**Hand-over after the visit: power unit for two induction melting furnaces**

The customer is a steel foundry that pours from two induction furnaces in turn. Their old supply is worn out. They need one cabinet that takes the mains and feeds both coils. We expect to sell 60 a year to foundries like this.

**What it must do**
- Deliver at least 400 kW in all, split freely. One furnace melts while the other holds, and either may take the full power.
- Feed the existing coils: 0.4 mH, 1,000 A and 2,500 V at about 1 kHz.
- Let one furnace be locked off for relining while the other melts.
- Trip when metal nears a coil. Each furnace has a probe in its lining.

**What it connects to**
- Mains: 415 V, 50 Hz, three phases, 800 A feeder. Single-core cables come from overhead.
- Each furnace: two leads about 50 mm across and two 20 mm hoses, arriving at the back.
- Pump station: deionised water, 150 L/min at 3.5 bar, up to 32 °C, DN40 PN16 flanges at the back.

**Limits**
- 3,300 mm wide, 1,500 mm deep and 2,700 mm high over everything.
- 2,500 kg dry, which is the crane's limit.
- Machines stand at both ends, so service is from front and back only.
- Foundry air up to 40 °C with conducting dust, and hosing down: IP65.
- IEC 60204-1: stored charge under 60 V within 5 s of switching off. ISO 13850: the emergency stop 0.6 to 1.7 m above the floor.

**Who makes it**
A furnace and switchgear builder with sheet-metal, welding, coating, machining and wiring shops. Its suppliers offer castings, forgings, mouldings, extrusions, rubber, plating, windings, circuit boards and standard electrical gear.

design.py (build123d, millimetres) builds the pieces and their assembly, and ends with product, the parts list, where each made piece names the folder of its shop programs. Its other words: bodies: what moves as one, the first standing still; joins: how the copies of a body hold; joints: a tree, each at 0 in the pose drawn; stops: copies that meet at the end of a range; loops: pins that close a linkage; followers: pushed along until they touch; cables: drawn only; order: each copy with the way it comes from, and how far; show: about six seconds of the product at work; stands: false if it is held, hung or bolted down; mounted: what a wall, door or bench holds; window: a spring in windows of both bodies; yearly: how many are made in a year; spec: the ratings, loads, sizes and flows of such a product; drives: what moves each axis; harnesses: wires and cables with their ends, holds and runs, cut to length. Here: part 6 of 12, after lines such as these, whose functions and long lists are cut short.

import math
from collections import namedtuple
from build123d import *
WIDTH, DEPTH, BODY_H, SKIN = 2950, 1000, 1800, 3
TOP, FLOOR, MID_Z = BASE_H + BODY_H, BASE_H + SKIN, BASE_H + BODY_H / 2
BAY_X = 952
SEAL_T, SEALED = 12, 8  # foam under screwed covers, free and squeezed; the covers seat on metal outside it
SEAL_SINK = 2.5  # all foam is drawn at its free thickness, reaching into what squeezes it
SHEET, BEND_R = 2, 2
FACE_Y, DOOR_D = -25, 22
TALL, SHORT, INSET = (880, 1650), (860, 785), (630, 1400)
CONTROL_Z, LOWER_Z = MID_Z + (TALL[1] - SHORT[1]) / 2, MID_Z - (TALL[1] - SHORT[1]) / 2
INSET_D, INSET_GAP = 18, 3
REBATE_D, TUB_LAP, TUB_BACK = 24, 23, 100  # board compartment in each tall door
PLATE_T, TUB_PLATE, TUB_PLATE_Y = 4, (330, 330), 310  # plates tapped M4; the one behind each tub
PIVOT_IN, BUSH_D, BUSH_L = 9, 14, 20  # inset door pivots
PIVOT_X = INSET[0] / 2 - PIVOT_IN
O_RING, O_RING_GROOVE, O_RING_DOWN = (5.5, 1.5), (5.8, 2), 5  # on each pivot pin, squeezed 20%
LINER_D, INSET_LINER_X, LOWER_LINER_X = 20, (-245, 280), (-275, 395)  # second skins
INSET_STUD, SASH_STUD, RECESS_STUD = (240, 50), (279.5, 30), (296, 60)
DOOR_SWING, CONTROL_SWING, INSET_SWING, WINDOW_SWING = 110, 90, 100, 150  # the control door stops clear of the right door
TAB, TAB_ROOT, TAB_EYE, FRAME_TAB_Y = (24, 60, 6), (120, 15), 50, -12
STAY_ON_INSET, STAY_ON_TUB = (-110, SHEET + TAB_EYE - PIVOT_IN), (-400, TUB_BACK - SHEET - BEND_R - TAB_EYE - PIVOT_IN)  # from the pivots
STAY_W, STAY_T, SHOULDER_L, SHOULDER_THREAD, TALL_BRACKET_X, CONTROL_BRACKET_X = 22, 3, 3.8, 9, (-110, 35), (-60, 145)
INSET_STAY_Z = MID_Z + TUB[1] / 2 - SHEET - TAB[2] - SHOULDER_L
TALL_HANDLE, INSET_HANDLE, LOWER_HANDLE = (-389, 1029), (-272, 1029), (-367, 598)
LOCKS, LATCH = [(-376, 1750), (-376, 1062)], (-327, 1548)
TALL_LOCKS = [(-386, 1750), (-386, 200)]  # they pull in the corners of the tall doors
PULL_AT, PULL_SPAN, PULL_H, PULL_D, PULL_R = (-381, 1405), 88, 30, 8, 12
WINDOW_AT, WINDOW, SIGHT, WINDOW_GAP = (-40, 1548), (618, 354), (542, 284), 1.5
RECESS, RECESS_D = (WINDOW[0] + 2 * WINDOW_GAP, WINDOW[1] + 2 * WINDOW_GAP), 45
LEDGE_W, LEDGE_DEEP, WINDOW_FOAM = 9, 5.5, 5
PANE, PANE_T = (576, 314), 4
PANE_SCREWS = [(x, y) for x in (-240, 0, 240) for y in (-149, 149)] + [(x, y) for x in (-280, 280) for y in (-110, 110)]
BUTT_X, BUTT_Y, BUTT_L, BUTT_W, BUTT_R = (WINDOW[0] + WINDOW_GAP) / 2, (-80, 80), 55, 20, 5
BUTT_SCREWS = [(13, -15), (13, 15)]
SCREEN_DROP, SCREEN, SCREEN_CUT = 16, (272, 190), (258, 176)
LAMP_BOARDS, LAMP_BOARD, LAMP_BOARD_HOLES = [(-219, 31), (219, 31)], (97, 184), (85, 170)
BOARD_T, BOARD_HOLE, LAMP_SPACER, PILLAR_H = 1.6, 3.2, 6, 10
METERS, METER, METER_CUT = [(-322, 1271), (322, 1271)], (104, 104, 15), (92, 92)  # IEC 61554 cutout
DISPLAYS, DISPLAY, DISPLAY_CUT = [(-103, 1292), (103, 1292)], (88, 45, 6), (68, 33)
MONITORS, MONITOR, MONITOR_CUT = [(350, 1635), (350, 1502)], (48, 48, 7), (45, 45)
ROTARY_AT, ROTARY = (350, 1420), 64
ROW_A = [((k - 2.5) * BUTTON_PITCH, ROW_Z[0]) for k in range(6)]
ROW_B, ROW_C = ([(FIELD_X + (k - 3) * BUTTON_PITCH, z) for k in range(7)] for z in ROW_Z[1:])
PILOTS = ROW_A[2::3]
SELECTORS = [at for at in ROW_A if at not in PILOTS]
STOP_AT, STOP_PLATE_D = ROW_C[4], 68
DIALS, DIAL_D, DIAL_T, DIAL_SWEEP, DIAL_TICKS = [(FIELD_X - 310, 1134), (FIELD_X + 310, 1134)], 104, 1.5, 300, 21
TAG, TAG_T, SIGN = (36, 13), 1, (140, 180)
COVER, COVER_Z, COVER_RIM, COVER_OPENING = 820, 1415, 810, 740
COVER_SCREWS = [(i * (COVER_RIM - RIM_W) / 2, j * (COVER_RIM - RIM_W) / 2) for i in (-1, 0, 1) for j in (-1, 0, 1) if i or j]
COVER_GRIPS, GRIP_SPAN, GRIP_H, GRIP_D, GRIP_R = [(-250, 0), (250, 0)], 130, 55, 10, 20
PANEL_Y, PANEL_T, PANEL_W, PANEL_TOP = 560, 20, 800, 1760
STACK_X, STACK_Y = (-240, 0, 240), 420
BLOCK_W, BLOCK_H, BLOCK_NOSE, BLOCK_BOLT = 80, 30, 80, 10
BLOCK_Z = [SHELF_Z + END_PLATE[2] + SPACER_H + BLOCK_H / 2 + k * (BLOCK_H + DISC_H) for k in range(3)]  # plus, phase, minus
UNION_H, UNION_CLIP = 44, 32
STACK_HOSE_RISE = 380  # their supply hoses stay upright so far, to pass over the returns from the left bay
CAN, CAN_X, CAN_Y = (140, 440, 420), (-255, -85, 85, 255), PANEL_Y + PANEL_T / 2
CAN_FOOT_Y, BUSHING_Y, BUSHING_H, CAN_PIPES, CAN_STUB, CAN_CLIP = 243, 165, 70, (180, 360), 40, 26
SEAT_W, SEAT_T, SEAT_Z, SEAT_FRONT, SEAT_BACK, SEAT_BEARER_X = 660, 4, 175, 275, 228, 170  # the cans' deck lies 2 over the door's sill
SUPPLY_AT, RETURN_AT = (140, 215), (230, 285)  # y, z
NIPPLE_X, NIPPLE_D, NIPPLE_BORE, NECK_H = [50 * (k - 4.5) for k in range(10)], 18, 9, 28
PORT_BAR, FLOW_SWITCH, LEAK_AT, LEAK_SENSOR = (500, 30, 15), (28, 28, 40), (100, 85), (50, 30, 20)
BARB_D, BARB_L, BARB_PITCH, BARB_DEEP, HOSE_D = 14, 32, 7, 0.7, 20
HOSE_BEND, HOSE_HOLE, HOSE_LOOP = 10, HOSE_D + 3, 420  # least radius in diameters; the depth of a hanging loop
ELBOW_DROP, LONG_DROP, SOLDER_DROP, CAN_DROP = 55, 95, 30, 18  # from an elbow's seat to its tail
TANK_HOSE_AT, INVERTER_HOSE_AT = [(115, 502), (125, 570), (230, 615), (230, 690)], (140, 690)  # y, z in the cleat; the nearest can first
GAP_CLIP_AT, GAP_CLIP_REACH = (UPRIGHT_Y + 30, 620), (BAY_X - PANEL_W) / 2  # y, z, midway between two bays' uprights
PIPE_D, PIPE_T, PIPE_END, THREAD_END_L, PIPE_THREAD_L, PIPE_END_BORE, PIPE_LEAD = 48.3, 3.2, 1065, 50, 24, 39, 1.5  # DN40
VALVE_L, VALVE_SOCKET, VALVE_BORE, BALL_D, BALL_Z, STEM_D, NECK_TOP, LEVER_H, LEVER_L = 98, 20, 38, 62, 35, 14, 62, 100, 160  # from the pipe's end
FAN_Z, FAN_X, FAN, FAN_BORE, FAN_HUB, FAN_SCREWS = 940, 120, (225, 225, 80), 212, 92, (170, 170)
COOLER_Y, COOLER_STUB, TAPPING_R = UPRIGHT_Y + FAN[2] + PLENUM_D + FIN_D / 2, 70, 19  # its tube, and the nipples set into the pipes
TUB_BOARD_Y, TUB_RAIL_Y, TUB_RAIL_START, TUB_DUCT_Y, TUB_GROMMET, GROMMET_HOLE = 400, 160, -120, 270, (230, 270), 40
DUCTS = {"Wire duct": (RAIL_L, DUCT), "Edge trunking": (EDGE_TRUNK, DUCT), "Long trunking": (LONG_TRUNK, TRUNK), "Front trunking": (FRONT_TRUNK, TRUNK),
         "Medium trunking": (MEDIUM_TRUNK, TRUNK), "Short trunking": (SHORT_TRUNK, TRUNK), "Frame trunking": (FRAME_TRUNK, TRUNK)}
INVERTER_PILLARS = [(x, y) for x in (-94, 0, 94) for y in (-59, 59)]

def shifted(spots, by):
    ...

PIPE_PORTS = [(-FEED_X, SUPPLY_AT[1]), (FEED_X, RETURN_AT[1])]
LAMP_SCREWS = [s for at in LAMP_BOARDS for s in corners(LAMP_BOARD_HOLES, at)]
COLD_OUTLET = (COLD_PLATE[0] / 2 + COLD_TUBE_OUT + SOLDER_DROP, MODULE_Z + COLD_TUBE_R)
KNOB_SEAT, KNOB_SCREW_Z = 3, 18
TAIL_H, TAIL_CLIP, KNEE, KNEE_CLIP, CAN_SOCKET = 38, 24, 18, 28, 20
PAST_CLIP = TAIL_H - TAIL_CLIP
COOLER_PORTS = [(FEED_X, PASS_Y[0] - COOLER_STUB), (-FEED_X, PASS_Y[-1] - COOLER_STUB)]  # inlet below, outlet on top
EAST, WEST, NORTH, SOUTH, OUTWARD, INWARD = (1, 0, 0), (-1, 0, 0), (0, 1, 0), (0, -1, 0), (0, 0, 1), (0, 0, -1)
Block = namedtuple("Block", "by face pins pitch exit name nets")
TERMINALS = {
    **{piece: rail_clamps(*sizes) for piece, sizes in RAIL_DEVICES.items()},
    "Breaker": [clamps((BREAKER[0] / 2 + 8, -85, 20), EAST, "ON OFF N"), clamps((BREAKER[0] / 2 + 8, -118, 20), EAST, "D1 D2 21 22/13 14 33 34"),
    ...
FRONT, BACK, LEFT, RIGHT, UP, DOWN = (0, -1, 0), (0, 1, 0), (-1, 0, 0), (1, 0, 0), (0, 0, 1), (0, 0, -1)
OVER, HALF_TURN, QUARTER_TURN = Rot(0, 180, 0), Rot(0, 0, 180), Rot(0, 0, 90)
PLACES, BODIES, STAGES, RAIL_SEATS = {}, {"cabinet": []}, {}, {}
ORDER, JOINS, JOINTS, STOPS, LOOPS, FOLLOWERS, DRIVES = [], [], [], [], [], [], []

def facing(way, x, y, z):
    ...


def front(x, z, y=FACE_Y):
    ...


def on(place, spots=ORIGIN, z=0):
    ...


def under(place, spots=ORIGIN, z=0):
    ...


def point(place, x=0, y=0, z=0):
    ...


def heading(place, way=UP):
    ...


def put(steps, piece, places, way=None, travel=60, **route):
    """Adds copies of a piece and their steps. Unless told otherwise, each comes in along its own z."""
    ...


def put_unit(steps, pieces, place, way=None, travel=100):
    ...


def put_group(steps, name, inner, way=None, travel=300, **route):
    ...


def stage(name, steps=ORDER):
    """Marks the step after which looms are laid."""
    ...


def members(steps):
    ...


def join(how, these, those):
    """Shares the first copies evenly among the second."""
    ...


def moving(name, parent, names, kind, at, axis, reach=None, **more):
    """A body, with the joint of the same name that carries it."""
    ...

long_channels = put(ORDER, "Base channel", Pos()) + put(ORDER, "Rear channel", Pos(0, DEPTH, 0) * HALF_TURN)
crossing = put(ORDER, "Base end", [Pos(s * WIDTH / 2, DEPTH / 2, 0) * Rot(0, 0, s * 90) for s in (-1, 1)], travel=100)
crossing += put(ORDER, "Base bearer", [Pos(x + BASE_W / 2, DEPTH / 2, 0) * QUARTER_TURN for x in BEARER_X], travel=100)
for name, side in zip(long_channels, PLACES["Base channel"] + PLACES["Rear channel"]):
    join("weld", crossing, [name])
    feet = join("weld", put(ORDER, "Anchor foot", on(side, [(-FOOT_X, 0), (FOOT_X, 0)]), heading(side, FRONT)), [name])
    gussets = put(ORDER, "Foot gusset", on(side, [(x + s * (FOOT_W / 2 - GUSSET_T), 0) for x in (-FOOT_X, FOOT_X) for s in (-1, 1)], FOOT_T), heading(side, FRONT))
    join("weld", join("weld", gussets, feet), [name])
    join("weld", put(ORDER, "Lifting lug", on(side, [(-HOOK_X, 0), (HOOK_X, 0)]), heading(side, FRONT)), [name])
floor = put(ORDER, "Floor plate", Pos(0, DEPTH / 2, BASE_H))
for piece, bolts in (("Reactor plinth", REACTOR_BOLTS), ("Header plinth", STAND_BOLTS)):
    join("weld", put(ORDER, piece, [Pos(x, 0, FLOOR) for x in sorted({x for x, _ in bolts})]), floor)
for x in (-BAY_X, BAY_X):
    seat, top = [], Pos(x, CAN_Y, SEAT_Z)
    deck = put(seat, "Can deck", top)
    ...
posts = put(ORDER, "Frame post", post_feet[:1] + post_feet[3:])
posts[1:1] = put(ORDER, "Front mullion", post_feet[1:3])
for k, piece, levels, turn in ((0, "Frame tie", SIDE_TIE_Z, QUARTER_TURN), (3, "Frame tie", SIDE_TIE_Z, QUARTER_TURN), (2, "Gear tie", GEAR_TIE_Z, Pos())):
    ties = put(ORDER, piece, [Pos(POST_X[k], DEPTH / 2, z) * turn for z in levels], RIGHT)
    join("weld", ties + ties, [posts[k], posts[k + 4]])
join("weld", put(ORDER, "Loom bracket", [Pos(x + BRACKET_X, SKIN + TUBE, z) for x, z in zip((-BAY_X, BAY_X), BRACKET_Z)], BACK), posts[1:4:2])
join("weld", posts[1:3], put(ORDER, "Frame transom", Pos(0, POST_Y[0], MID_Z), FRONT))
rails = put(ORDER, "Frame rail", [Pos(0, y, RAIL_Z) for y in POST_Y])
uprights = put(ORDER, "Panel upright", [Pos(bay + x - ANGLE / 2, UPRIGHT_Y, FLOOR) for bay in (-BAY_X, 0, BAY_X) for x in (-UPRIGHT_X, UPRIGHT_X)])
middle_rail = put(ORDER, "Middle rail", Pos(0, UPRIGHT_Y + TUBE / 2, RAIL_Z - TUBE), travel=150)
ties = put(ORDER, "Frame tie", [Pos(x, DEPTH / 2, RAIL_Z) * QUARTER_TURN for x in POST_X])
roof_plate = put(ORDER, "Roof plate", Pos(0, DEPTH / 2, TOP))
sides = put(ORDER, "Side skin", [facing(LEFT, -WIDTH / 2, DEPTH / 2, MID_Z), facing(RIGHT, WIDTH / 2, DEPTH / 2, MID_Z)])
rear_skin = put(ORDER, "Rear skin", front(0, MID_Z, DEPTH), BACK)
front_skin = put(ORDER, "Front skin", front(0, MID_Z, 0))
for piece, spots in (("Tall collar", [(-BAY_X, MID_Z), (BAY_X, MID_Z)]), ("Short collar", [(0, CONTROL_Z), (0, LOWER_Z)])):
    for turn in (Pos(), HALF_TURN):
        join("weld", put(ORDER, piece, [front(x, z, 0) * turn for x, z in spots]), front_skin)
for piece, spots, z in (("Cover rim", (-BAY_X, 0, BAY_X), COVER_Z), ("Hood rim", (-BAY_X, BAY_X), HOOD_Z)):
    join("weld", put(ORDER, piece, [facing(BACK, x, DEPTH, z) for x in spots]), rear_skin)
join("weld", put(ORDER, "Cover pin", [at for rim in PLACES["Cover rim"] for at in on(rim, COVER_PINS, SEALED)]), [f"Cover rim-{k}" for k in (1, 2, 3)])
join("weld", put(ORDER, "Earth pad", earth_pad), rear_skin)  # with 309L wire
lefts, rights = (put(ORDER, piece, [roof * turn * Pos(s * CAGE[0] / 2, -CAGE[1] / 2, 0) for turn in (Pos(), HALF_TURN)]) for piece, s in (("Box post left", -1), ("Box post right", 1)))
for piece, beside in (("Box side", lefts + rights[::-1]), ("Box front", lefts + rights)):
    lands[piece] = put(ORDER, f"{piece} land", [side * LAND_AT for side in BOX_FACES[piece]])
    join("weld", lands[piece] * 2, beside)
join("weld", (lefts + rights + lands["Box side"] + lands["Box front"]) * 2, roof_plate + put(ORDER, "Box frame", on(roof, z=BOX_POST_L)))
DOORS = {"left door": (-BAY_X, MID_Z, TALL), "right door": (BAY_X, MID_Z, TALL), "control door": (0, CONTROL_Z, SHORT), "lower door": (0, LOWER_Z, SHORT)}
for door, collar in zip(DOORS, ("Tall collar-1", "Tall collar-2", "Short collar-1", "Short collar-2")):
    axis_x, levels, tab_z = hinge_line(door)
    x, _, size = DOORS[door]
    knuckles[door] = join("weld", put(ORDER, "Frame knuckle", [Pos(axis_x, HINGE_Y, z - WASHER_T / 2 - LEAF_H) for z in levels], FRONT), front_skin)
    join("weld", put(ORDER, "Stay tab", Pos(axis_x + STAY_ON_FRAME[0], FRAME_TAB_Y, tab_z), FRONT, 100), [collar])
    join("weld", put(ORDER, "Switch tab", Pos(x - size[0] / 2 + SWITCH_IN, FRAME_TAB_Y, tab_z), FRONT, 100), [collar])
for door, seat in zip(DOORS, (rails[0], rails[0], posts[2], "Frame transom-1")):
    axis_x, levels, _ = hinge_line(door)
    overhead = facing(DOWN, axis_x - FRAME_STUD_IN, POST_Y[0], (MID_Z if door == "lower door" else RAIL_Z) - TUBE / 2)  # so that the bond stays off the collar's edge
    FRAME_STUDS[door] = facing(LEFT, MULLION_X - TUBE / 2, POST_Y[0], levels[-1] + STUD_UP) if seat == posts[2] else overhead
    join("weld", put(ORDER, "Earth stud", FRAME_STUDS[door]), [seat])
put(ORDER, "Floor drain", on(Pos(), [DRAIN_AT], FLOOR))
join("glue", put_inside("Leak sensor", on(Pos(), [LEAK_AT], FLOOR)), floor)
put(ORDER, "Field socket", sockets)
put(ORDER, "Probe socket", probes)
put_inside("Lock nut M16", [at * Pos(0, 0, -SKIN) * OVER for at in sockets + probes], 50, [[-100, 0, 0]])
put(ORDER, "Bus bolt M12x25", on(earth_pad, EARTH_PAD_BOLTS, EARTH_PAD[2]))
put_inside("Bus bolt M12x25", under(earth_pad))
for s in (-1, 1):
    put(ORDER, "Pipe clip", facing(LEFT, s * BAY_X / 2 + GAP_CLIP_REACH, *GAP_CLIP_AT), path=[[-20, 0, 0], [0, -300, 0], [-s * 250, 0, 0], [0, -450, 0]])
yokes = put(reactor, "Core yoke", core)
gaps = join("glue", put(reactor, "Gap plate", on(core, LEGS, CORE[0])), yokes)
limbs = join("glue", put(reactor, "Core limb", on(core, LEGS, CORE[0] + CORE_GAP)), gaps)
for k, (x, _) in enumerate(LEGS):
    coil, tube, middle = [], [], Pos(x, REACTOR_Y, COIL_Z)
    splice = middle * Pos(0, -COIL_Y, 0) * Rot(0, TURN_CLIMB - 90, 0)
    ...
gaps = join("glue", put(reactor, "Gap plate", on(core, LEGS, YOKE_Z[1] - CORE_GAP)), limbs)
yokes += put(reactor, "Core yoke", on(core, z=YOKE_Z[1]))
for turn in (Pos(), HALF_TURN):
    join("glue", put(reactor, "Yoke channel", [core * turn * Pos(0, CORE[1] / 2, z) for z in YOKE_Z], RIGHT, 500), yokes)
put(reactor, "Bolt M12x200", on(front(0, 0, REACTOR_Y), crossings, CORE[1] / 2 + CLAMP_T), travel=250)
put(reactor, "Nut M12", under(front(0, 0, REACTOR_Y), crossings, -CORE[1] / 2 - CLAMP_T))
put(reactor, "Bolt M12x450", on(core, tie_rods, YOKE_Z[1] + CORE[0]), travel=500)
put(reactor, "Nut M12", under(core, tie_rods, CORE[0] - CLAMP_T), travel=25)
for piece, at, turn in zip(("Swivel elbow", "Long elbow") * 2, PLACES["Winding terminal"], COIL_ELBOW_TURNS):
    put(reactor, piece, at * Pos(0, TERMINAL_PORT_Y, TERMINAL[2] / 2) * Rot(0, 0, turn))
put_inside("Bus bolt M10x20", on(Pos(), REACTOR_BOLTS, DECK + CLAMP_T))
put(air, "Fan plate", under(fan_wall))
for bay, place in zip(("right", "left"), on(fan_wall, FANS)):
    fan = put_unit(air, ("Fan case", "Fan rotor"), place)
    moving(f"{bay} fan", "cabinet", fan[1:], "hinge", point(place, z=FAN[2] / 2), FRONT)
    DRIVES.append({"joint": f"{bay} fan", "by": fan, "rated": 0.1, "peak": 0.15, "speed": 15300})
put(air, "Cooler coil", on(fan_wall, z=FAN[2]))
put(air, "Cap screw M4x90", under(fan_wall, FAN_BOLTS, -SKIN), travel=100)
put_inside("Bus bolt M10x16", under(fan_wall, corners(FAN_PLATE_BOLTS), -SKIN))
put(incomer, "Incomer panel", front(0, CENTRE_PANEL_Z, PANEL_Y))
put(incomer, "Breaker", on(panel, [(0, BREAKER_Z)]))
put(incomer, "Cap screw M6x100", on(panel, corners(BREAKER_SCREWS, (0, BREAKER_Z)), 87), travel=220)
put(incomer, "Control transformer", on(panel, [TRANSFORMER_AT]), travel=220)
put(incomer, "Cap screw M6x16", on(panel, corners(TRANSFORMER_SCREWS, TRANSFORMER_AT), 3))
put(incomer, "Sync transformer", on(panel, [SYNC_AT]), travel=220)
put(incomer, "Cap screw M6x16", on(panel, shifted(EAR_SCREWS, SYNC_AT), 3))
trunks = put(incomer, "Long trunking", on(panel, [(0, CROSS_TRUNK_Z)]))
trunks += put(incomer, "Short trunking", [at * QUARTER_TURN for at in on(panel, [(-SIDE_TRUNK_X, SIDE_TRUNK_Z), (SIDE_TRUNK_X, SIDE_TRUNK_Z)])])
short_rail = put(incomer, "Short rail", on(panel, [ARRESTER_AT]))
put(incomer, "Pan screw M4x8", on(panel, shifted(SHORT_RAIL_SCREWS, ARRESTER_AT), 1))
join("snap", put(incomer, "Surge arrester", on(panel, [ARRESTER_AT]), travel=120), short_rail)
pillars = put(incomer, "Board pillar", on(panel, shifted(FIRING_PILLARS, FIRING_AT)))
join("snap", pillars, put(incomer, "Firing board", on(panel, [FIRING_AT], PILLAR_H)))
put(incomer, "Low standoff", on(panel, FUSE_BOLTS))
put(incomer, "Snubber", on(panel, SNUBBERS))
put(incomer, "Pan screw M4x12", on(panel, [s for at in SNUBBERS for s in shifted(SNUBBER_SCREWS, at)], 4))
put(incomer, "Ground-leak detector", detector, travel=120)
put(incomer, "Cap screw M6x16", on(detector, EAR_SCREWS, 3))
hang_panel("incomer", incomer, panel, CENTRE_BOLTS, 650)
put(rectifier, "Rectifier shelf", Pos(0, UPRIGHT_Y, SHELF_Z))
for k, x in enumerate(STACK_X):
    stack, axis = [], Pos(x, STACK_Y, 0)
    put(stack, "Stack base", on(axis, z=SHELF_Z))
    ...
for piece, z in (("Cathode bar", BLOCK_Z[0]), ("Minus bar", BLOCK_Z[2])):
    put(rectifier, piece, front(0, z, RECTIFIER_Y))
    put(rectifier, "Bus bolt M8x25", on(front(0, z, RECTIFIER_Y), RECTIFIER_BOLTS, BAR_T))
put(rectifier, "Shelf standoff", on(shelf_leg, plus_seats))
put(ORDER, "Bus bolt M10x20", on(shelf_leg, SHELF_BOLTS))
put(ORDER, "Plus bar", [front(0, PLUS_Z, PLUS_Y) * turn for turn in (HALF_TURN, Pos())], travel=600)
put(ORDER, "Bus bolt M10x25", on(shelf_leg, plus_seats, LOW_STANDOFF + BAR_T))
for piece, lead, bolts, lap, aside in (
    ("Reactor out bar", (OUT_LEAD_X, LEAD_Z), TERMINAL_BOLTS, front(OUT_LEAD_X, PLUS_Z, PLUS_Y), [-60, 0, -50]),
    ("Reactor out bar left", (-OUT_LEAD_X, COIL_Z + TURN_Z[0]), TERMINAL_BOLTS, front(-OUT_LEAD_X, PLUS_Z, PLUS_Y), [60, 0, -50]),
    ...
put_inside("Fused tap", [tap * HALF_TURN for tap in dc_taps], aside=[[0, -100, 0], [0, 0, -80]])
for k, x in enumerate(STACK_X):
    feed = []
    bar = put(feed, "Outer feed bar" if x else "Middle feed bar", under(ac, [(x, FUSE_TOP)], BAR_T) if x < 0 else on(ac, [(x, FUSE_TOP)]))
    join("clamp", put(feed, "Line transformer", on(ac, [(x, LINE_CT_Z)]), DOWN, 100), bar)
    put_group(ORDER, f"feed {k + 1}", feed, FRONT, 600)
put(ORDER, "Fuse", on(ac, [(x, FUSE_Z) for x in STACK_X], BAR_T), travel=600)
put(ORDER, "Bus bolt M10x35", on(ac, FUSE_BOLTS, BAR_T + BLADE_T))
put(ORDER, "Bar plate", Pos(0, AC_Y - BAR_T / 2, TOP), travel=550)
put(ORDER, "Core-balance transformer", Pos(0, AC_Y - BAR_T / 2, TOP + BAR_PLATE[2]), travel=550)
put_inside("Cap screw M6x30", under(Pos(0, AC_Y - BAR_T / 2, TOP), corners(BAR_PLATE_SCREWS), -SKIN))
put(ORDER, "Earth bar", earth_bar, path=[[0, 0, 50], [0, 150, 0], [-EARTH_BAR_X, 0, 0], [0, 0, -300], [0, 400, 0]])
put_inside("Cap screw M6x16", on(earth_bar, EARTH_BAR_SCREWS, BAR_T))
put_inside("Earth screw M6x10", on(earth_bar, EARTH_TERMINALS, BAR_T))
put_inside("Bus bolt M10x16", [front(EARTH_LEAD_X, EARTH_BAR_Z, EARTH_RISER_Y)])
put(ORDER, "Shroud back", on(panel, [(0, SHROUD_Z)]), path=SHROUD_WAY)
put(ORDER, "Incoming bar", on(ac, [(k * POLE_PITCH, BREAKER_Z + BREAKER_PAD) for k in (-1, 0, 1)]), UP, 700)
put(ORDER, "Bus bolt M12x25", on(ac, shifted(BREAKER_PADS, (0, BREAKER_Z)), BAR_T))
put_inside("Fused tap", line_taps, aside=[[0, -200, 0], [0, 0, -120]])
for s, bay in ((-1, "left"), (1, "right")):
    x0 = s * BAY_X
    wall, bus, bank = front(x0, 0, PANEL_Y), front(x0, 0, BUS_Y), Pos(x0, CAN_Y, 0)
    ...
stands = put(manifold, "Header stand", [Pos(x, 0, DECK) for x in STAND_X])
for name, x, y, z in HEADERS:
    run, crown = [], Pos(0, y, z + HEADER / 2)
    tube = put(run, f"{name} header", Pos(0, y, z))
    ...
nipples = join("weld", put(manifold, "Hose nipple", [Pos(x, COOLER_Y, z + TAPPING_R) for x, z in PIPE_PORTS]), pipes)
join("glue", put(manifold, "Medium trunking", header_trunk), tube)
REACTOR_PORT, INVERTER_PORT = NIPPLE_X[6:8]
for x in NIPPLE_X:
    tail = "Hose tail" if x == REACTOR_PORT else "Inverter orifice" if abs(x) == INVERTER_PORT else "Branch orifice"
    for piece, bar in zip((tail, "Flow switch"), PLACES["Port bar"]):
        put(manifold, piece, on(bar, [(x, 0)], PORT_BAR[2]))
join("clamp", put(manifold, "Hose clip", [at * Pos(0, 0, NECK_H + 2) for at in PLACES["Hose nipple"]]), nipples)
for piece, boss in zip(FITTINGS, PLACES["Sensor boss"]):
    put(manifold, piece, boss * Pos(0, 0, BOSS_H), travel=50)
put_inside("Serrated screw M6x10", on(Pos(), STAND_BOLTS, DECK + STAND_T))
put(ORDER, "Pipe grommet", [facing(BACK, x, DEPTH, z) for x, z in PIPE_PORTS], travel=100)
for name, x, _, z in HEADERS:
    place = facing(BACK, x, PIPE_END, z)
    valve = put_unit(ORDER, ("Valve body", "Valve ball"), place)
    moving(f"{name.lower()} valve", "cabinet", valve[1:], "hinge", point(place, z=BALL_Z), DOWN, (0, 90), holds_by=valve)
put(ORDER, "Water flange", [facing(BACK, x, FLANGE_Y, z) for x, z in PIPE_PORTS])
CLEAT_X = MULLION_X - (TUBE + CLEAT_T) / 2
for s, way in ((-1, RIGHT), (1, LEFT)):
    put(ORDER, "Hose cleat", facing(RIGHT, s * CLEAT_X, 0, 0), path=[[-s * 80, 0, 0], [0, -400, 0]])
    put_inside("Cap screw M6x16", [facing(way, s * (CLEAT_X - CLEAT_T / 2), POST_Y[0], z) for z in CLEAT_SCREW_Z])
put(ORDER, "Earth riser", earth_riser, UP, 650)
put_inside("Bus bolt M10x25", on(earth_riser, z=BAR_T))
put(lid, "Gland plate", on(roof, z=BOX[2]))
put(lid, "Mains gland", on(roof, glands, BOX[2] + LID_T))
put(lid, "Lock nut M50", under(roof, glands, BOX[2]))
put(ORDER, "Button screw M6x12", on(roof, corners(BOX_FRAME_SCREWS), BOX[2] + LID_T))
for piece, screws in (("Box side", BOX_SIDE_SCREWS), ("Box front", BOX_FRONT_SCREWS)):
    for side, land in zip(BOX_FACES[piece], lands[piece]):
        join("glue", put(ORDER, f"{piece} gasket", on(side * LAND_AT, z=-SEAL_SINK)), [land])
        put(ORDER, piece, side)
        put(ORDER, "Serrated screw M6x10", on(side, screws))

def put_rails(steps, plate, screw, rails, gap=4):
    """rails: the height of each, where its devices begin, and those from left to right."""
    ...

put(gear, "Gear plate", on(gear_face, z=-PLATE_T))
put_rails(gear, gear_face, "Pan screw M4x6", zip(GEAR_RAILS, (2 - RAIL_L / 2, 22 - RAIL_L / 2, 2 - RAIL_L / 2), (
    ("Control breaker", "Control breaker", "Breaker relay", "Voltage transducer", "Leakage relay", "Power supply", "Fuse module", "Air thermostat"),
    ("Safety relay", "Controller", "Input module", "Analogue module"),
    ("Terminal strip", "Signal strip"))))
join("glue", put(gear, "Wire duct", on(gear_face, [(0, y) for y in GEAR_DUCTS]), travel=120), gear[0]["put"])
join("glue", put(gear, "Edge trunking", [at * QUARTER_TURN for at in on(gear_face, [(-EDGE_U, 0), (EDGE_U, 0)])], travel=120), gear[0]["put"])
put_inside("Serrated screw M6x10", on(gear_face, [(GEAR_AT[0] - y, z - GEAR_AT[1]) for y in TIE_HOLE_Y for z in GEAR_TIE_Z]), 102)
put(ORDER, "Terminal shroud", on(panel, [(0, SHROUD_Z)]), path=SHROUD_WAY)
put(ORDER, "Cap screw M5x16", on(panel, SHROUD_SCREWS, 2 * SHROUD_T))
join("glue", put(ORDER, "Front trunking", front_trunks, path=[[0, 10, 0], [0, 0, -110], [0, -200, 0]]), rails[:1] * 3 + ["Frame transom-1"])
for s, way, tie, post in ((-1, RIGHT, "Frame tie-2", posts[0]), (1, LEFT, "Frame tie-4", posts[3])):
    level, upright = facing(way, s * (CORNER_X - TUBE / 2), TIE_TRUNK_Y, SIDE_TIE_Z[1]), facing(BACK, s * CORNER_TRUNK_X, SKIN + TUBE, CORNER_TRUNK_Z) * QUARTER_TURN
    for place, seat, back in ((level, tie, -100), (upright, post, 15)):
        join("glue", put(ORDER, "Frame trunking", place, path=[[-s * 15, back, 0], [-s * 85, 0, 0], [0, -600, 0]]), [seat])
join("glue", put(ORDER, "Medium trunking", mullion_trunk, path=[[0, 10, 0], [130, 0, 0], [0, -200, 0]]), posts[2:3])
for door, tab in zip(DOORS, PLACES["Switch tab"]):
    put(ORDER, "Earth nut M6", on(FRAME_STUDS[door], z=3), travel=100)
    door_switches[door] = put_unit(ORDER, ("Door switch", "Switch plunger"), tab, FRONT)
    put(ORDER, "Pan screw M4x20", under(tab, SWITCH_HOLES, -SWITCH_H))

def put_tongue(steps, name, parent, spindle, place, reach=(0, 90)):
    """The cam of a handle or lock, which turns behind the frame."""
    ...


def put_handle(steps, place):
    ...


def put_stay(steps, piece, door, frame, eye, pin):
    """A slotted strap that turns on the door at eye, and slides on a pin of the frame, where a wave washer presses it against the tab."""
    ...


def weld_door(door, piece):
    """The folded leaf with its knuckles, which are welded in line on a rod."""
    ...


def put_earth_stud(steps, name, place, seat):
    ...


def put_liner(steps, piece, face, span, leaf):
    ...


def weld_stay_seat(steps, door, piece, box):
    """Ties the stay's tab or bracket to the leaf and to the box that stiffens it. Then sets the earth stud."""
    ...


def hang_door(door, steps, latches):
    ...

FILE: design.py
for bay in ("left", "right"):
    door, inset = f"{bay} door", []
    x0 = DOORS[door][0]
    face, tub_floor = front(x0, MID_Z), front(x0, MID_Z, FACE_Y + TUB_BACK - SHEET)
    pivots = [facing(way, x0 + PIVOT_X, FACE_Y + PIVOT_IN, MID_Z + way[2] * INSET[1] / 2) for way in (UP, DOWN)]
    eye, pin = on(Pos(x0 + PIVOT_X, FACE_Y + PIVOT_IN, INSET_STAY_Z), [STAY_ON_INSET, STAY_ON_TUB])
    steps, leaf = weld_door(door, "Tall door")
    rebate = join("weld", put(steps, "Door rebate", on(face, z=-SHEET - REBATE_D), BACK), leaf)
    join("weld", put(steps, "Pivot boss", [at * Pos(0, 0, INSET_GAP + SHEET) for at in pivots], BACK), rebate)
    weld_stay_seat(steps, door, "Tall stay bracket", rebate)
    tub = join("weld", put(steps, "Door tub", on(face, z=-TUB_BACK), BACK), rebate)
    join("weld", put(steps, "Tub plate", on(face, z=-TUB_BACK), BACK), tub)
    join("weld", put(steps, "Stay tab", pin * Pos(0, TAB_EYE, SHOULDER_L) * HALF_TURN, FRONT, 120), tub)
    put(steps, "Cable grommet", on(tub_floor, [TUB_GROMMET]), travel=120)
    pillars = put(steps, "Board pillar", on(tub_floor, shifted(INVERTER_PILLARS, (0, TUB_BOARD_Y))), travel=120)
    join("snap", pillars, put(steps, "Inverter board", on(tub_floor, [(0, TUB_BOARD_Y)], PILLAR_H), travel=120))
    put_rails(steps, tub_floor, "Pan screw M4x8", [(TUB_RAIL_Y, TUB_RAIL_START, ("Terminal strip", "Gate supply"))], 36)  # the drivers' cable passes between the two
    join("glue", put(steps, "Short trunking", on(tub_floor, [(0, TUB_DUCT_Y)]), travel=120), tub)
    stage(f"{bay} tub", steps)
    inset_leaf = put(inset, "Inset door", face)
    join("weld", put(inset, "Pivot boss", [at * Pos(0, 0, -SHEET) * OVER for at in pivots], BACK), inset_leaf)
    second_skin = put_liner(inset, "Inset liner", face, INSET_LINER_X, inset_leaf)
    join("weld", put(inset, "Door tab", eye * Pos(0, -TAB_EYE, -TAB[2]), BACK) * 2, inset_leaf + second_skin)
    put_earth_stud(inset, f"{bay} inset door", face * Pos(*INSET_STUD, -SHEET - LINER_D) * OVER, second_skin)
    stay = put_stay(inset, "Inset stay", f"{bay} inset door", door, eye, pin)
    join("glue", put(inset, "Inset gasket", on(face, z=-SHEET), BACK), inset_leaf)
    grip = front(x0 + INSET_HANDLE[0], INSET_HANDLE[1])
    handle = put_handle(inset, grip)
    put_group(steps, f"{bay} inset door", inset, FRONT, 120)
    put(steps, "Pivot washer", pivots[1], FRONT)
    for end, at in zip(("upper", "lower"), pivots):
        sealed, head = [], at * Pos(0, 0, INSET_GAP + SHEET + BUSH_L)
        put(sealed, "Pivot pin", head)
        put(sealed, "Pivot seal", under(head, z=-O_RING_DOWN))
        put_group(steps, f"{bay} {end} pivot", sealed, heading(at), 55)
    put(steps, "E-clip", [at * Pos(0, 0, -SHEET - BUSH_L - 0.95) for at in pivots], LEFT, 8)
    across, _, down = PLACES["Cable grommet"][-1].position - pin.position
    by_grommet = [[0, 0, down], [across, 0, 0], [0, TUB_BACK, 0]]
    put(steps, "Wave washer", pin, path=by_grommet)
    screw = put(steps, "Shoulder screw", under(pin, z=SHOULDER_L), path=by_grommet)
    put_tongue(steps, f"{bay} inset handle", f"{bay} inset door", handle, grip)
    # Nothing locks the inset door while its main door is open, but it has room to swing only when that is shut
    moving(f"{bay} inset door", door, members(inset), "hinge", point(face, PIVOT_X, 0, -PIVOT_IN), UP, (0, INSET_SWING), after={door: 0, f"{bay} inset handle": 90})
    STOPS.append({"joint": f"{bay} inset door", "at": INSET_SWING, "between": stay + screw})
    grip = front(x0 + TALL_HANDLE[0], TALL_HANDLE[1])
    latches = [(f"{bay} handle", put_handle(steps, grip), grip, (-90, 0))]
    for end, at, reach in zip(("upper", "lower"), on(front(x0, 0), TALL_LOCKS), ((0, 90), (-90, 0))):
        latches.append((f"{bay} {end} lock", put_unit(steps, ("Lock case", "Lock insert"), at), at, reach))
    put(steps, "Lock nut M22", under(front(x0, 0), TALL_LOCKS, -SHEET), travel=100)
    hang_door(door, steps, latches)

steps, leaf = weld_door("lower door", "Lower door")
face = front(0, LOWER_Z)
weld_stay_seat(steps, "lower door", "Door tab", put_liner(steps, "Lower liner", face, LOWER_LINER_X, leaf))
join("glue", put(steps, "Warning plate", face), leaf)
hang_door("lower door", steps, [("lower handle", put_handle(steps, front(*LOWER_HANDLE)), front(*LOWER_HANDLE), (0, 90))])

door, face, window = "control door", front(0, 0), front(*WINDOW_AT)
steps, leaf = weld_door(door, "Control door")
recess, legend = [], window * Pos(0, 0, SHEET - RECESS_D)
screen_box = put(recess, "Screen box", on(window, z=-SHEET - RECESS_D))
put_earth_stud(recess, "screen box", window * Pos(*RECESS_STUD, -RECESS_D), screen_box)

ledge = join("weld", put(recess, "Window ledge", on(window, z=-LEDGE_DEEP)), screen_box)
put_group(steps, "screen box", recess, BACK, 100)
join("weld", screen_box, leaf)
weld_stay_seat(steps, door, "Control stay bracket", screen_box)
join("weld", put(steps, "Lacing frame", face, BACK) * 2, leaf + screen_box)
join("glue", put(steps, "Window gasket", on(window, z=-LEDGE_DEEP)), ledge)
put(steps, "Legend plate", on(legend, z=-SHEET))
pillars = put(steps, "Snap pillar", under(legend, LAMP_SCREWS, -2 * SHEET))
put(steps, "Pan screw M3x8", on(legend, LAMP_SCREWS))
join("snap", pillars, put(steps, "Lamp board", on(legend, LAMP_BOARDS, -2 * SHEET - LAMP_SPACER - BOARD_T), BACK))
for name, glazing, places, wall_t in (("Screen", "Screen glass", on(legend, [(0, -SCREEN_DROP)]), 2 * SHEET), ("Meter", "Meter digits", on(face, METERS), SHEET),
                                      ("Display", "Display glass", on(face, DISPLAYS), SHEET), ("Monitor", "Monitor glass", on(face, MONITORS), SHEET)):
    for place in places:
        case = put_unit(steps, (f"{name} case", glazing), place)[:1]
        join("clamp", put(steps, f"{name} clip", on(place, z=-wall_t), BACK, 100), case)
CAPS = ["Green cap", "Green cap", "Black cap", "Green cap", "Trip head", "Green cap", "Green cap", "Red cap", "Yellow cap", "Red cap", "Red cap", "Stop head", "Red cap", "Yellow cap"]
BUTTONS = ["left start", "left ready", "lamp test", "breaker on", "breaker trip", "right start", "right ready", "left off", "left reset", "alarm off", "breaker off", "emergency stop", "right off", "right reset"]
put(steps, "Stop plate", front(*STOP_AT))
for name, cap, at in zip(BUTTONS, CAPS, ROW_B + ROW_C):
    place = front(*at, FACE_Y - TAG_T * (at == STOP_AT))
    button = put_unit(steps, ("Stop bezel" if at == STOP_AT else "Button bezel", cap), place)
    moving(name, door, button[1:], "slide", point(place), BACK, (0, 4))  # the emergency stop also latches, and turns to let go
for k, place in enumerate(on(face, SELECTORS)):
    selector = put_unit(steps, ("Selector bezel", "Selector knob"), place)
    moving(f"selector {k + 1}", door, selector[1:], "hinge", point(place), BACK, (-45, 45), holds_by=selector)
put(steps, "Contact block", on(face, [at for at in SELECTORS + ROW_B + ROW_C if at != STOP_AT], -SHEET), BACK, 100)
put(steps, "Stop contacts", on(face, [STOP_AT], -SHEET), BACK, 100)
for place in on(face, PILOTS):
    put_unit(steps, ("Pilot bezel", "Pilot lens"), place)
put(steps, "Lock nut M16", under(face, PILOTS, -SHEET), travel=100)
rotary = put_unit(steps, ("Rotary plate", "Rotary knob"), front(*ROTARY_AT))
put(steps, "Rotary contacts", on(face, [ROTARY_AT], -SHEET), BACK, 100)
moving("control switch", door, rotary[1:], "hinge", point(front(*ROTARY_AT)), BACK, (0, 90), holds_by=rotary)
for bay, place in zip(("left", "right"), on(face, DIALS)):
    pot = put_unit(steps, ("Potentiometer", "Potentiometer shaft"), place, BACK)
    put(steps, "Dial plate", place)
    put(steps, "Thin nut M10", on(place, z=DIAL_T))
    knob = put(steps, "Power knob", place) + put(steps, "Set screw M4x16", place * Pos(19, 0, KNOB_SCREW_Z) * Rot(0, 90, 0), travel=25)
    moving(f"{bay} power", door, pot[1:] + knob, "hinge", point(place), BACK, (-DIAL_SWEEP / 2, DIAL_SWEEP / 2), holds_by=pot)
TAGGED = ((ROW_A, 26), (ROW_B + ROW_C[:4] + ROW_C[5:], 24), (METERS, 65), (DISPLAYS, 36), (MONITORS, 35), ([ROTARY_AT], 41), (DIALS, 61))
join("glue", put(steps, "Legend tag", on(face, [at for spots, above in TAGGED for at in shifted(spots, (0, above))])), leaf)
put(steps, "Door pull", front(*PULL_AT))
put(steps, "Pan screw M4x8", under(front(*PULL_AT), [(0, -PULL_SPAN / 2), (0, PULL_SPAN / 2)], -SHEET))
sash, butts = [], on(window, [(BUTT_X, y) for y in BUTT_Y])
put(sash, "Window frame", window)
latch = put_unit(sash, ("Latch case", "Latch tee"), front(*LATCH))
put(sash, "Lock nut M16", under(face, [LATCH], -SHEET))
join("glue", put(sash, "Window pane", on(window, z=-SHEET), BACK), sash[0]["put"])  # bedded in neutral silicone, which also seals its screws
studded = []
glazing_frame = put(studded, "Glazing frame", on(window, z=-SHEET - PANE_T))
put_earth_stud(studded, "window", window * Pos(*SASH_STUD, -SHEET - PANE_T - PLATE_T) * OVER, glazing_frame)
put_group(sash, "glazing frame", studded, BACK, 60)
put(sash, "Pan screw M4x10", on(window, PANE_SCREWS))
fixed_leaves = [put_unit(sash, ("Butt fixed", "Butt moving"), at)[0] for at in butts]
put(sash, "Pan screw M4x6", [s for at in butts for s in under(at * HALF_TURN, BUTT_SCREWS, -SHEET)])
put_group(steps, "window", sash, FRONT, 100)
put(steps, "Pan screw M4x6", [s for at in butts for s in under(at, BUTT_SCREWS, -SHEET)], travel=100)
put_tongue(steps, "window latch", "window", latch, front(*LATCH))
moving("window", door, [n for n in members(sash) if n not in fixed_leaves], "hinge", point(window, BUTT_X, 0, BUTT_R), UP, (0, WINDOW_SWING), after={"window latch": 90})
locks = [(name, put_unit(steps, ("Lock case", "Lock insert"), front(*at)), front(*at), reach) for name, at, reach in zip(("upper lock", "lower lock"), LOCKS, ((0, 90), (-90, 0)))]
put(steps, "Lock nut M22", under(face, LOCKS, -SHEET), travel=100)
hang_door(door, steps, locks)

# ---- Rear covers
for x in (-BAY_X, 0, BAY_X):
    opening = facing(BACK, x, DEPTH, COVER_Z)
    join("glue", put(ORDER, "Cover gasket", on(opening, z=-SEAL_SINK)), rear_skin)
    cover = []
    sheet = put(cover, "Rear cover", on(opening, z=SEALED + SHEET))
    join("weld", put(cover, "Cover handle", on(opening, COVER_GRIPS, SEALED + SHEET)), sheet)
    put_group(ORDER, sheet[0].lower(), cover, BACK, 60)
    put(ORDER, "Serrated screw M6x8", on(opening, COVER_SCREWS, SEALED + SHEET))


# ======== Hoses, 13 bore and non-conducting

CABLES, BLUE_HOSE, RED_HOSE = [], "#1f62b8 plastic", "#c0202a plastic"


def lay(d, finish, *course, bend):
    """A line through corners, rounded to so many diameters where there is room."""
    spots = []
    for corner in course:
        spot = Vector(*corner)
        while len(spots) > 1 and (spots[-1] - spots[-2]).normalized().cross(spot - spots[-1]).length < 0.01:
            del spots[-1]
        if not spots or (spot - spots[-1]).length > 0.01:
            spots.append(spot)
    legs = [b - a for a, b in zip(spots, spots[1:])]
    ways = [leg.normalized() for leg in legs]
    wanted = [0.5] + [bend * d * math.tan(math.radians(a.get_angle(b)) / 2) + 1 for a, b in zip(ways, ways[1:])] + [0.5]
    shares = [min(1, max(0.97 * leg.length, leg.length - 5) / (a + b)) for leg, a, b in zip(legs, wanted, wanted[1:])]
    through = [(spots[0], ways[0])]
    for k, (before, after) in enumerate(zip(ways, ways[1:]), 1):
        tangent = wanted[k] * min(shares[k - 1], shares[k])
        through += [(spots[k] - before * tangent, before), (spots[k] + after * tangent, after)]
    through.append((spots[-1], ways[-1]))
    CABLES.append({"d": d, "finish": finish, "through": [["cabinet", [round(v, 2) for v in at], [round(v, 4) for v in way]] for at, way in through]})


def hose(finish, start, *stations):
    """From one clip to another by the cleats between. Each is a spot and a way; at the clips the way is the tail's.
    From each station to the next the hose makes a bend, a straight and a bend."""
    *cleats, (end, tail) = stations
    stations = [(Vector(*at), Vector(*way)) for at, way in (start, *cleats, (end, -Vector(*tail)))]
    course = []
    for (a, u), (b, v) in zip(stations, stations[1:]):
        near, far = a, b
        for _ in range(40):
            out, back = (PAST_CLIP + HOSE_BEND * HOSE_D * math.tan(math.radians(way.get_angle(far - near)) / 2) for way in (u, v))
            near, far = a + u * out, b - v * back
        course += [near, far]
    lay(HOSE_D, finish, start[0], *course, end, bend=HOSE_BEND)


def tail_mouth(place, clip=TAIL_CLIP):
    return point(place, z=clip), heading(place)


def elbow_mouths(piece, drop):
    return [(point(place, KNEE_CLIP, 0, drop), heading(place, RIGHT)) for place in PLACES[piece]]


# ---- Ten water branches between the headers and one between their pipes; each hose is pushed on to its clip
# Orifices share out the 150 L/min at 2.2 bar between the headers: the reactor, which has none, takes 11, each inverter 17, the others 12 to 15
def header_mouth(hot, x):
    return tail_mouth(PLACES["Port bar"][hot] * Pos(x, 0, PORT_BAR[2] + hot * FLOW_SWITCH[2]))


swivels, long_elbows = elbow_mouths("Swivel elbow", ELBOW_DROP), elbow_mouths("Long elbow", LONG_DROP)
cold_elbows, can_elbows = elbow_mouths("Solder elbow", SOLDER_DROP), elbow_mouths("Can elbow", CAN_DROP)
hose(RED_HOSE, *swivels[:2])
for hot, (finish, side) in enumerate(((BLUE_HOSE, -1), (RED_HOSE, 1))):
    hose(finish, header_mouth(hot, -side * REACTOR_PORT), long_elbows[hot])
    for row, level in enumerate(BLOCK_Z):
        x = side * NIPPLE_X[6 - row]
        rising = [] if hot else [((x, SUPPLY_AT[0], STACK_HOSE_RISE), UP)]
        hose(finish, header_mouth(hot, x), *rising, swivels[2 + 3 * hot + row])
        hose(finish, *[tail_mouth(facing(way, x, STACK_Y, level), BLOCK_W / 2 + UNION_CLIP) for x, way in zip(STACK_X[hot:], (RIGHT, LEFT))])
for k, (s, outward, inward) in enumerate(((-1, LEFT, RIGHT), (1, RIGHT, LEFT))):
    # The cans lie in two pairs: the outer two, and the middle two
    for can, (hot, port) in enumerate(((0, 9), (0, 8), (1, 8), (1, 7))):
        cleat = [((s * CLEAT_X, *TANK_HOSE_AT[can]), outward)] if can else []  # the nearest can's hose runs straight through its hole
        stub = front(s * (BAY_X + CAN_X[can]), SEAT_Z + CAN_PIPES[1], CAN_Y - CAN[1] / 2)
        hose(RED_HOSE if hot else BLUE_HOSE, header_mouth(hot, s * NIPPLE_X[port]), *cleat, tail_mouth(stub, CAN_CLIP))
    for a, b in ((0, 3), (1, 2)):
        hose(BLUE_HOSE, can_elbows[4 * k + a], can_elbows[4 * k + b])
    # The inverter's branch: tank feed bar, cold plate, outer and inner outgoing bar; over 0.7 m of hose parts each potential from the next
    output, back, feed = ([tail_mouth(place) for place in PLACES["Solder tail"][6 * k + 2 * n:][:2]] for n in range(3))
    inner, outer = (output, back)[::s]
    hose(BLUE_HOSE, header_mouth(0, s * INVERTER_PORT), ((s * CLEAT_X, *INVERTER_HOSE_AT), outward), feed[1])
    hose(BLUE_HOSE, feed[0], cold_elbows[2 * k])
    hose(RED_HOSE, cold_elbows[2 * k + 1], ((s * (BAY_X + COLD_OUTLET[0]), PANEL_Y, COLD_OUTLET[1]), BACK), outer[0])
    (a, y, z), (b, _, _), reach = outer[1][0], inner[1][0], s * (HOSE_LOOP / 2 + PAST_CLIP)
    lay(HOSE_D, RED_HOSE, (a, y, z), (a + reach, y, z), (a + reach, y, z - HOSE_LOOP), (b - reach, y, z - HOSE_LOOP), (b - reach, y, z), (b, y, z), bend=HOSE_BEND)
    hose(RED_HOSE, inner[0], ((s * BAY_X / 2, *GAP_CLIP_AT), FRONT), header_mouth(1, s * NIPPLE_X[9]))
for nipple, (_, stub), finish in zip(PLACES["Hose nipple"], COOLER_PORTS, (BLUE_HOSE, RED_HOSE)):
    hose(finish, tail_mouth(nipple, NECK_H + 10), ((nipple.position.X, COOLER_Y, FAN_Z + stub + 12), DOWN))
WATER_ON, WATER_OFF = ({"supply valve": turn, "return valve": turn} for turn in (0, 90))

INLET, OUTLET = ([x, PIPE_END + VALVE_L - 5, z] for x, z in PIPE_PORTS)
FLOWS = [{"of": "water", "bar": 3.5, "in": INLET, "out": OUTLET, "open": WATER_ON, "shut": WATER_OFF, "bore": 8}]


# ======== Looms
# A loom lists its wires and cables, then the ways that branch out from its hub. Its runs follow from the two.
# Ends on the gear plate are landed at the bench, with the ducts' lids off. The plate goes in with these looms coiled on it.

Pole = namedtuple("Pole", "tag copy block pin at net")
Station = namedtuple("Station", "at tie far cover length stop", defaults=(None, 0, None, None, False))
Run = namedtuple("Run", "via cover length across bend")
HARNESSES, POLES, BROKEN_FINGERS = [], {}, {piece: set() for piece in DUCTS}
WIRE_D = {0.5: 1.8, 0.75: 2.3, 1: 2.6, 1.5: 3.2, 2.5: 3.9, 4: 4.2, 6: 5.5, 10: 6.1, 70: 13.3}  # over the insulation, by mm2
WIRE_BEND, CABLE_BEND, SCREENED_BEND = 2.3, 3.5, 5.8  # inside radii, in diameters
CLOSE, LUG_T, SPIRAL_GRIP = 5, 0.8, 6  # breakouts nearer than this are one; a ring lug's palm; the thinnest bundle that spiral wrap holds
DUCT_FRAMES = [(piece, f"{piece}-{k}", point(place), [heading(place, way) for way in (EAST, NORTH, OUTWARD)]) for piece in DUCTS for k, place in enumerate(PLACES[piece], 1)]


def moved(spot, way, by=1):
    return tuple(v + by * w for v, w in zip(spot, way))


def ahead(spot, start, way):
    return sum((v - s) * w for v, s, w in zip(spot, start, way))


def bearing(a, b):
    return tuple((v - u) / math.dist(a, b) for u, v in zip(a, b))


def tidy(spot, digits=2):
    return [round(v, digits) + 0 for v in spot]


def unit(tag, copy, marks=None):
    """Names a copy for the wire lists, in which a terminal is "tag:pin". marks: what is written on a strip's ways."""
    piece, _, number = copy.rpartition("-")
    place, POLES[tag] = PLACES[piece][int(number) - 1], {}
    for block in TERMINALS[piece]:
        block = block._replace(face=Plane(place * block.face.location), exit=block.exit and heading(place, block.exit))
        origin, row, tier = (tuple(v) for v in (block.face.origin, block.face.x_dir, block.face.y_dir))
        for k, (pin, (u, v)) in enumerate(block.pins):
            mark = marks.split()[k] if marks else f"{block.name}.{pin}".lstrip(".")
            POLES[tag].setdefault(mark, []).append(Pole(tag, copy, block, pin, moved(moved(origin, row, u), tier, v), block.nets and block.nets[k]))


def lug(tag, piece, near, way):
    """A ring lug under the head of the nearest such bolt, or under the nut of an earth stud."""
    k, place = min(enumerate(PLACES[piece], 1), key=lambda copy: math.dist(tuple(copy[1].position), near))
    thread, seat = ("6", 3) if piece == "Earth stud" else (piece.partition(" M")[2].partition("x")[0], 0)
    block = Block(f"ring M{thread}", Plane(place * Pos(0, 0, seat)), None, 0, way, "", None)
    POLES[tag] = {"1": [Pole(tag, f"{piece}-{k}", block, "1", point(place, z=seat), None)]}


def tie(copy, *at):
    return Station(at, copy)


def wrapped(*course):
    """A stretch between two ducts, in spiral wrap."""
    return [course[0], SPIRAL, *course[1:], BARE]


class Way:
    """A line of stations from the loom's hub. It leaves the way before it at root."""

    def __init__(self, stations, root=0):
        self.stations, self.root, self.end, self.branches = stations, root, None, []

    def ends(self):
        return ({self.end} - {None}).union(*(branch.ends() for branch in self.branches))

    def legs(self):
        return zip(self.stations, self.stations[1:])

    def station(self, far):
        a, b = next((a, b) for a, b in self.legs() if b.far >= far - 0.001)
        return Station(moved(a.at, bearing(a.at, b.at), far - a.far), far=far, cover=b.cover), bearing(a.at, b.at)

    def nearest(self, spot):
        """On each of its own legs: the distance to the spot, how far along, and where."""
        for a, b in self.legs():
            if b.far > self.root:
                along = min(max(ahead(spot, a.at, bearing(a.at, b.at)), 0), b.far - a.far)
                foot = moved(a.at, bearing(a.at, b.at), along)
                yield round(math.dist(spot, foot), 2), a.far + along, foot

    def bends(self):
        """Each corner, and the tangent of half its angle."""
        for (a, b), c in zip(self.legs(), self.stations[2:]):
            half = math.asin(min(math.dist(bearing(a.at, b.at), bearing(b.at, c.at)) / 2, 1))
            if half > 0.002:
                yield b, math.tan(half)
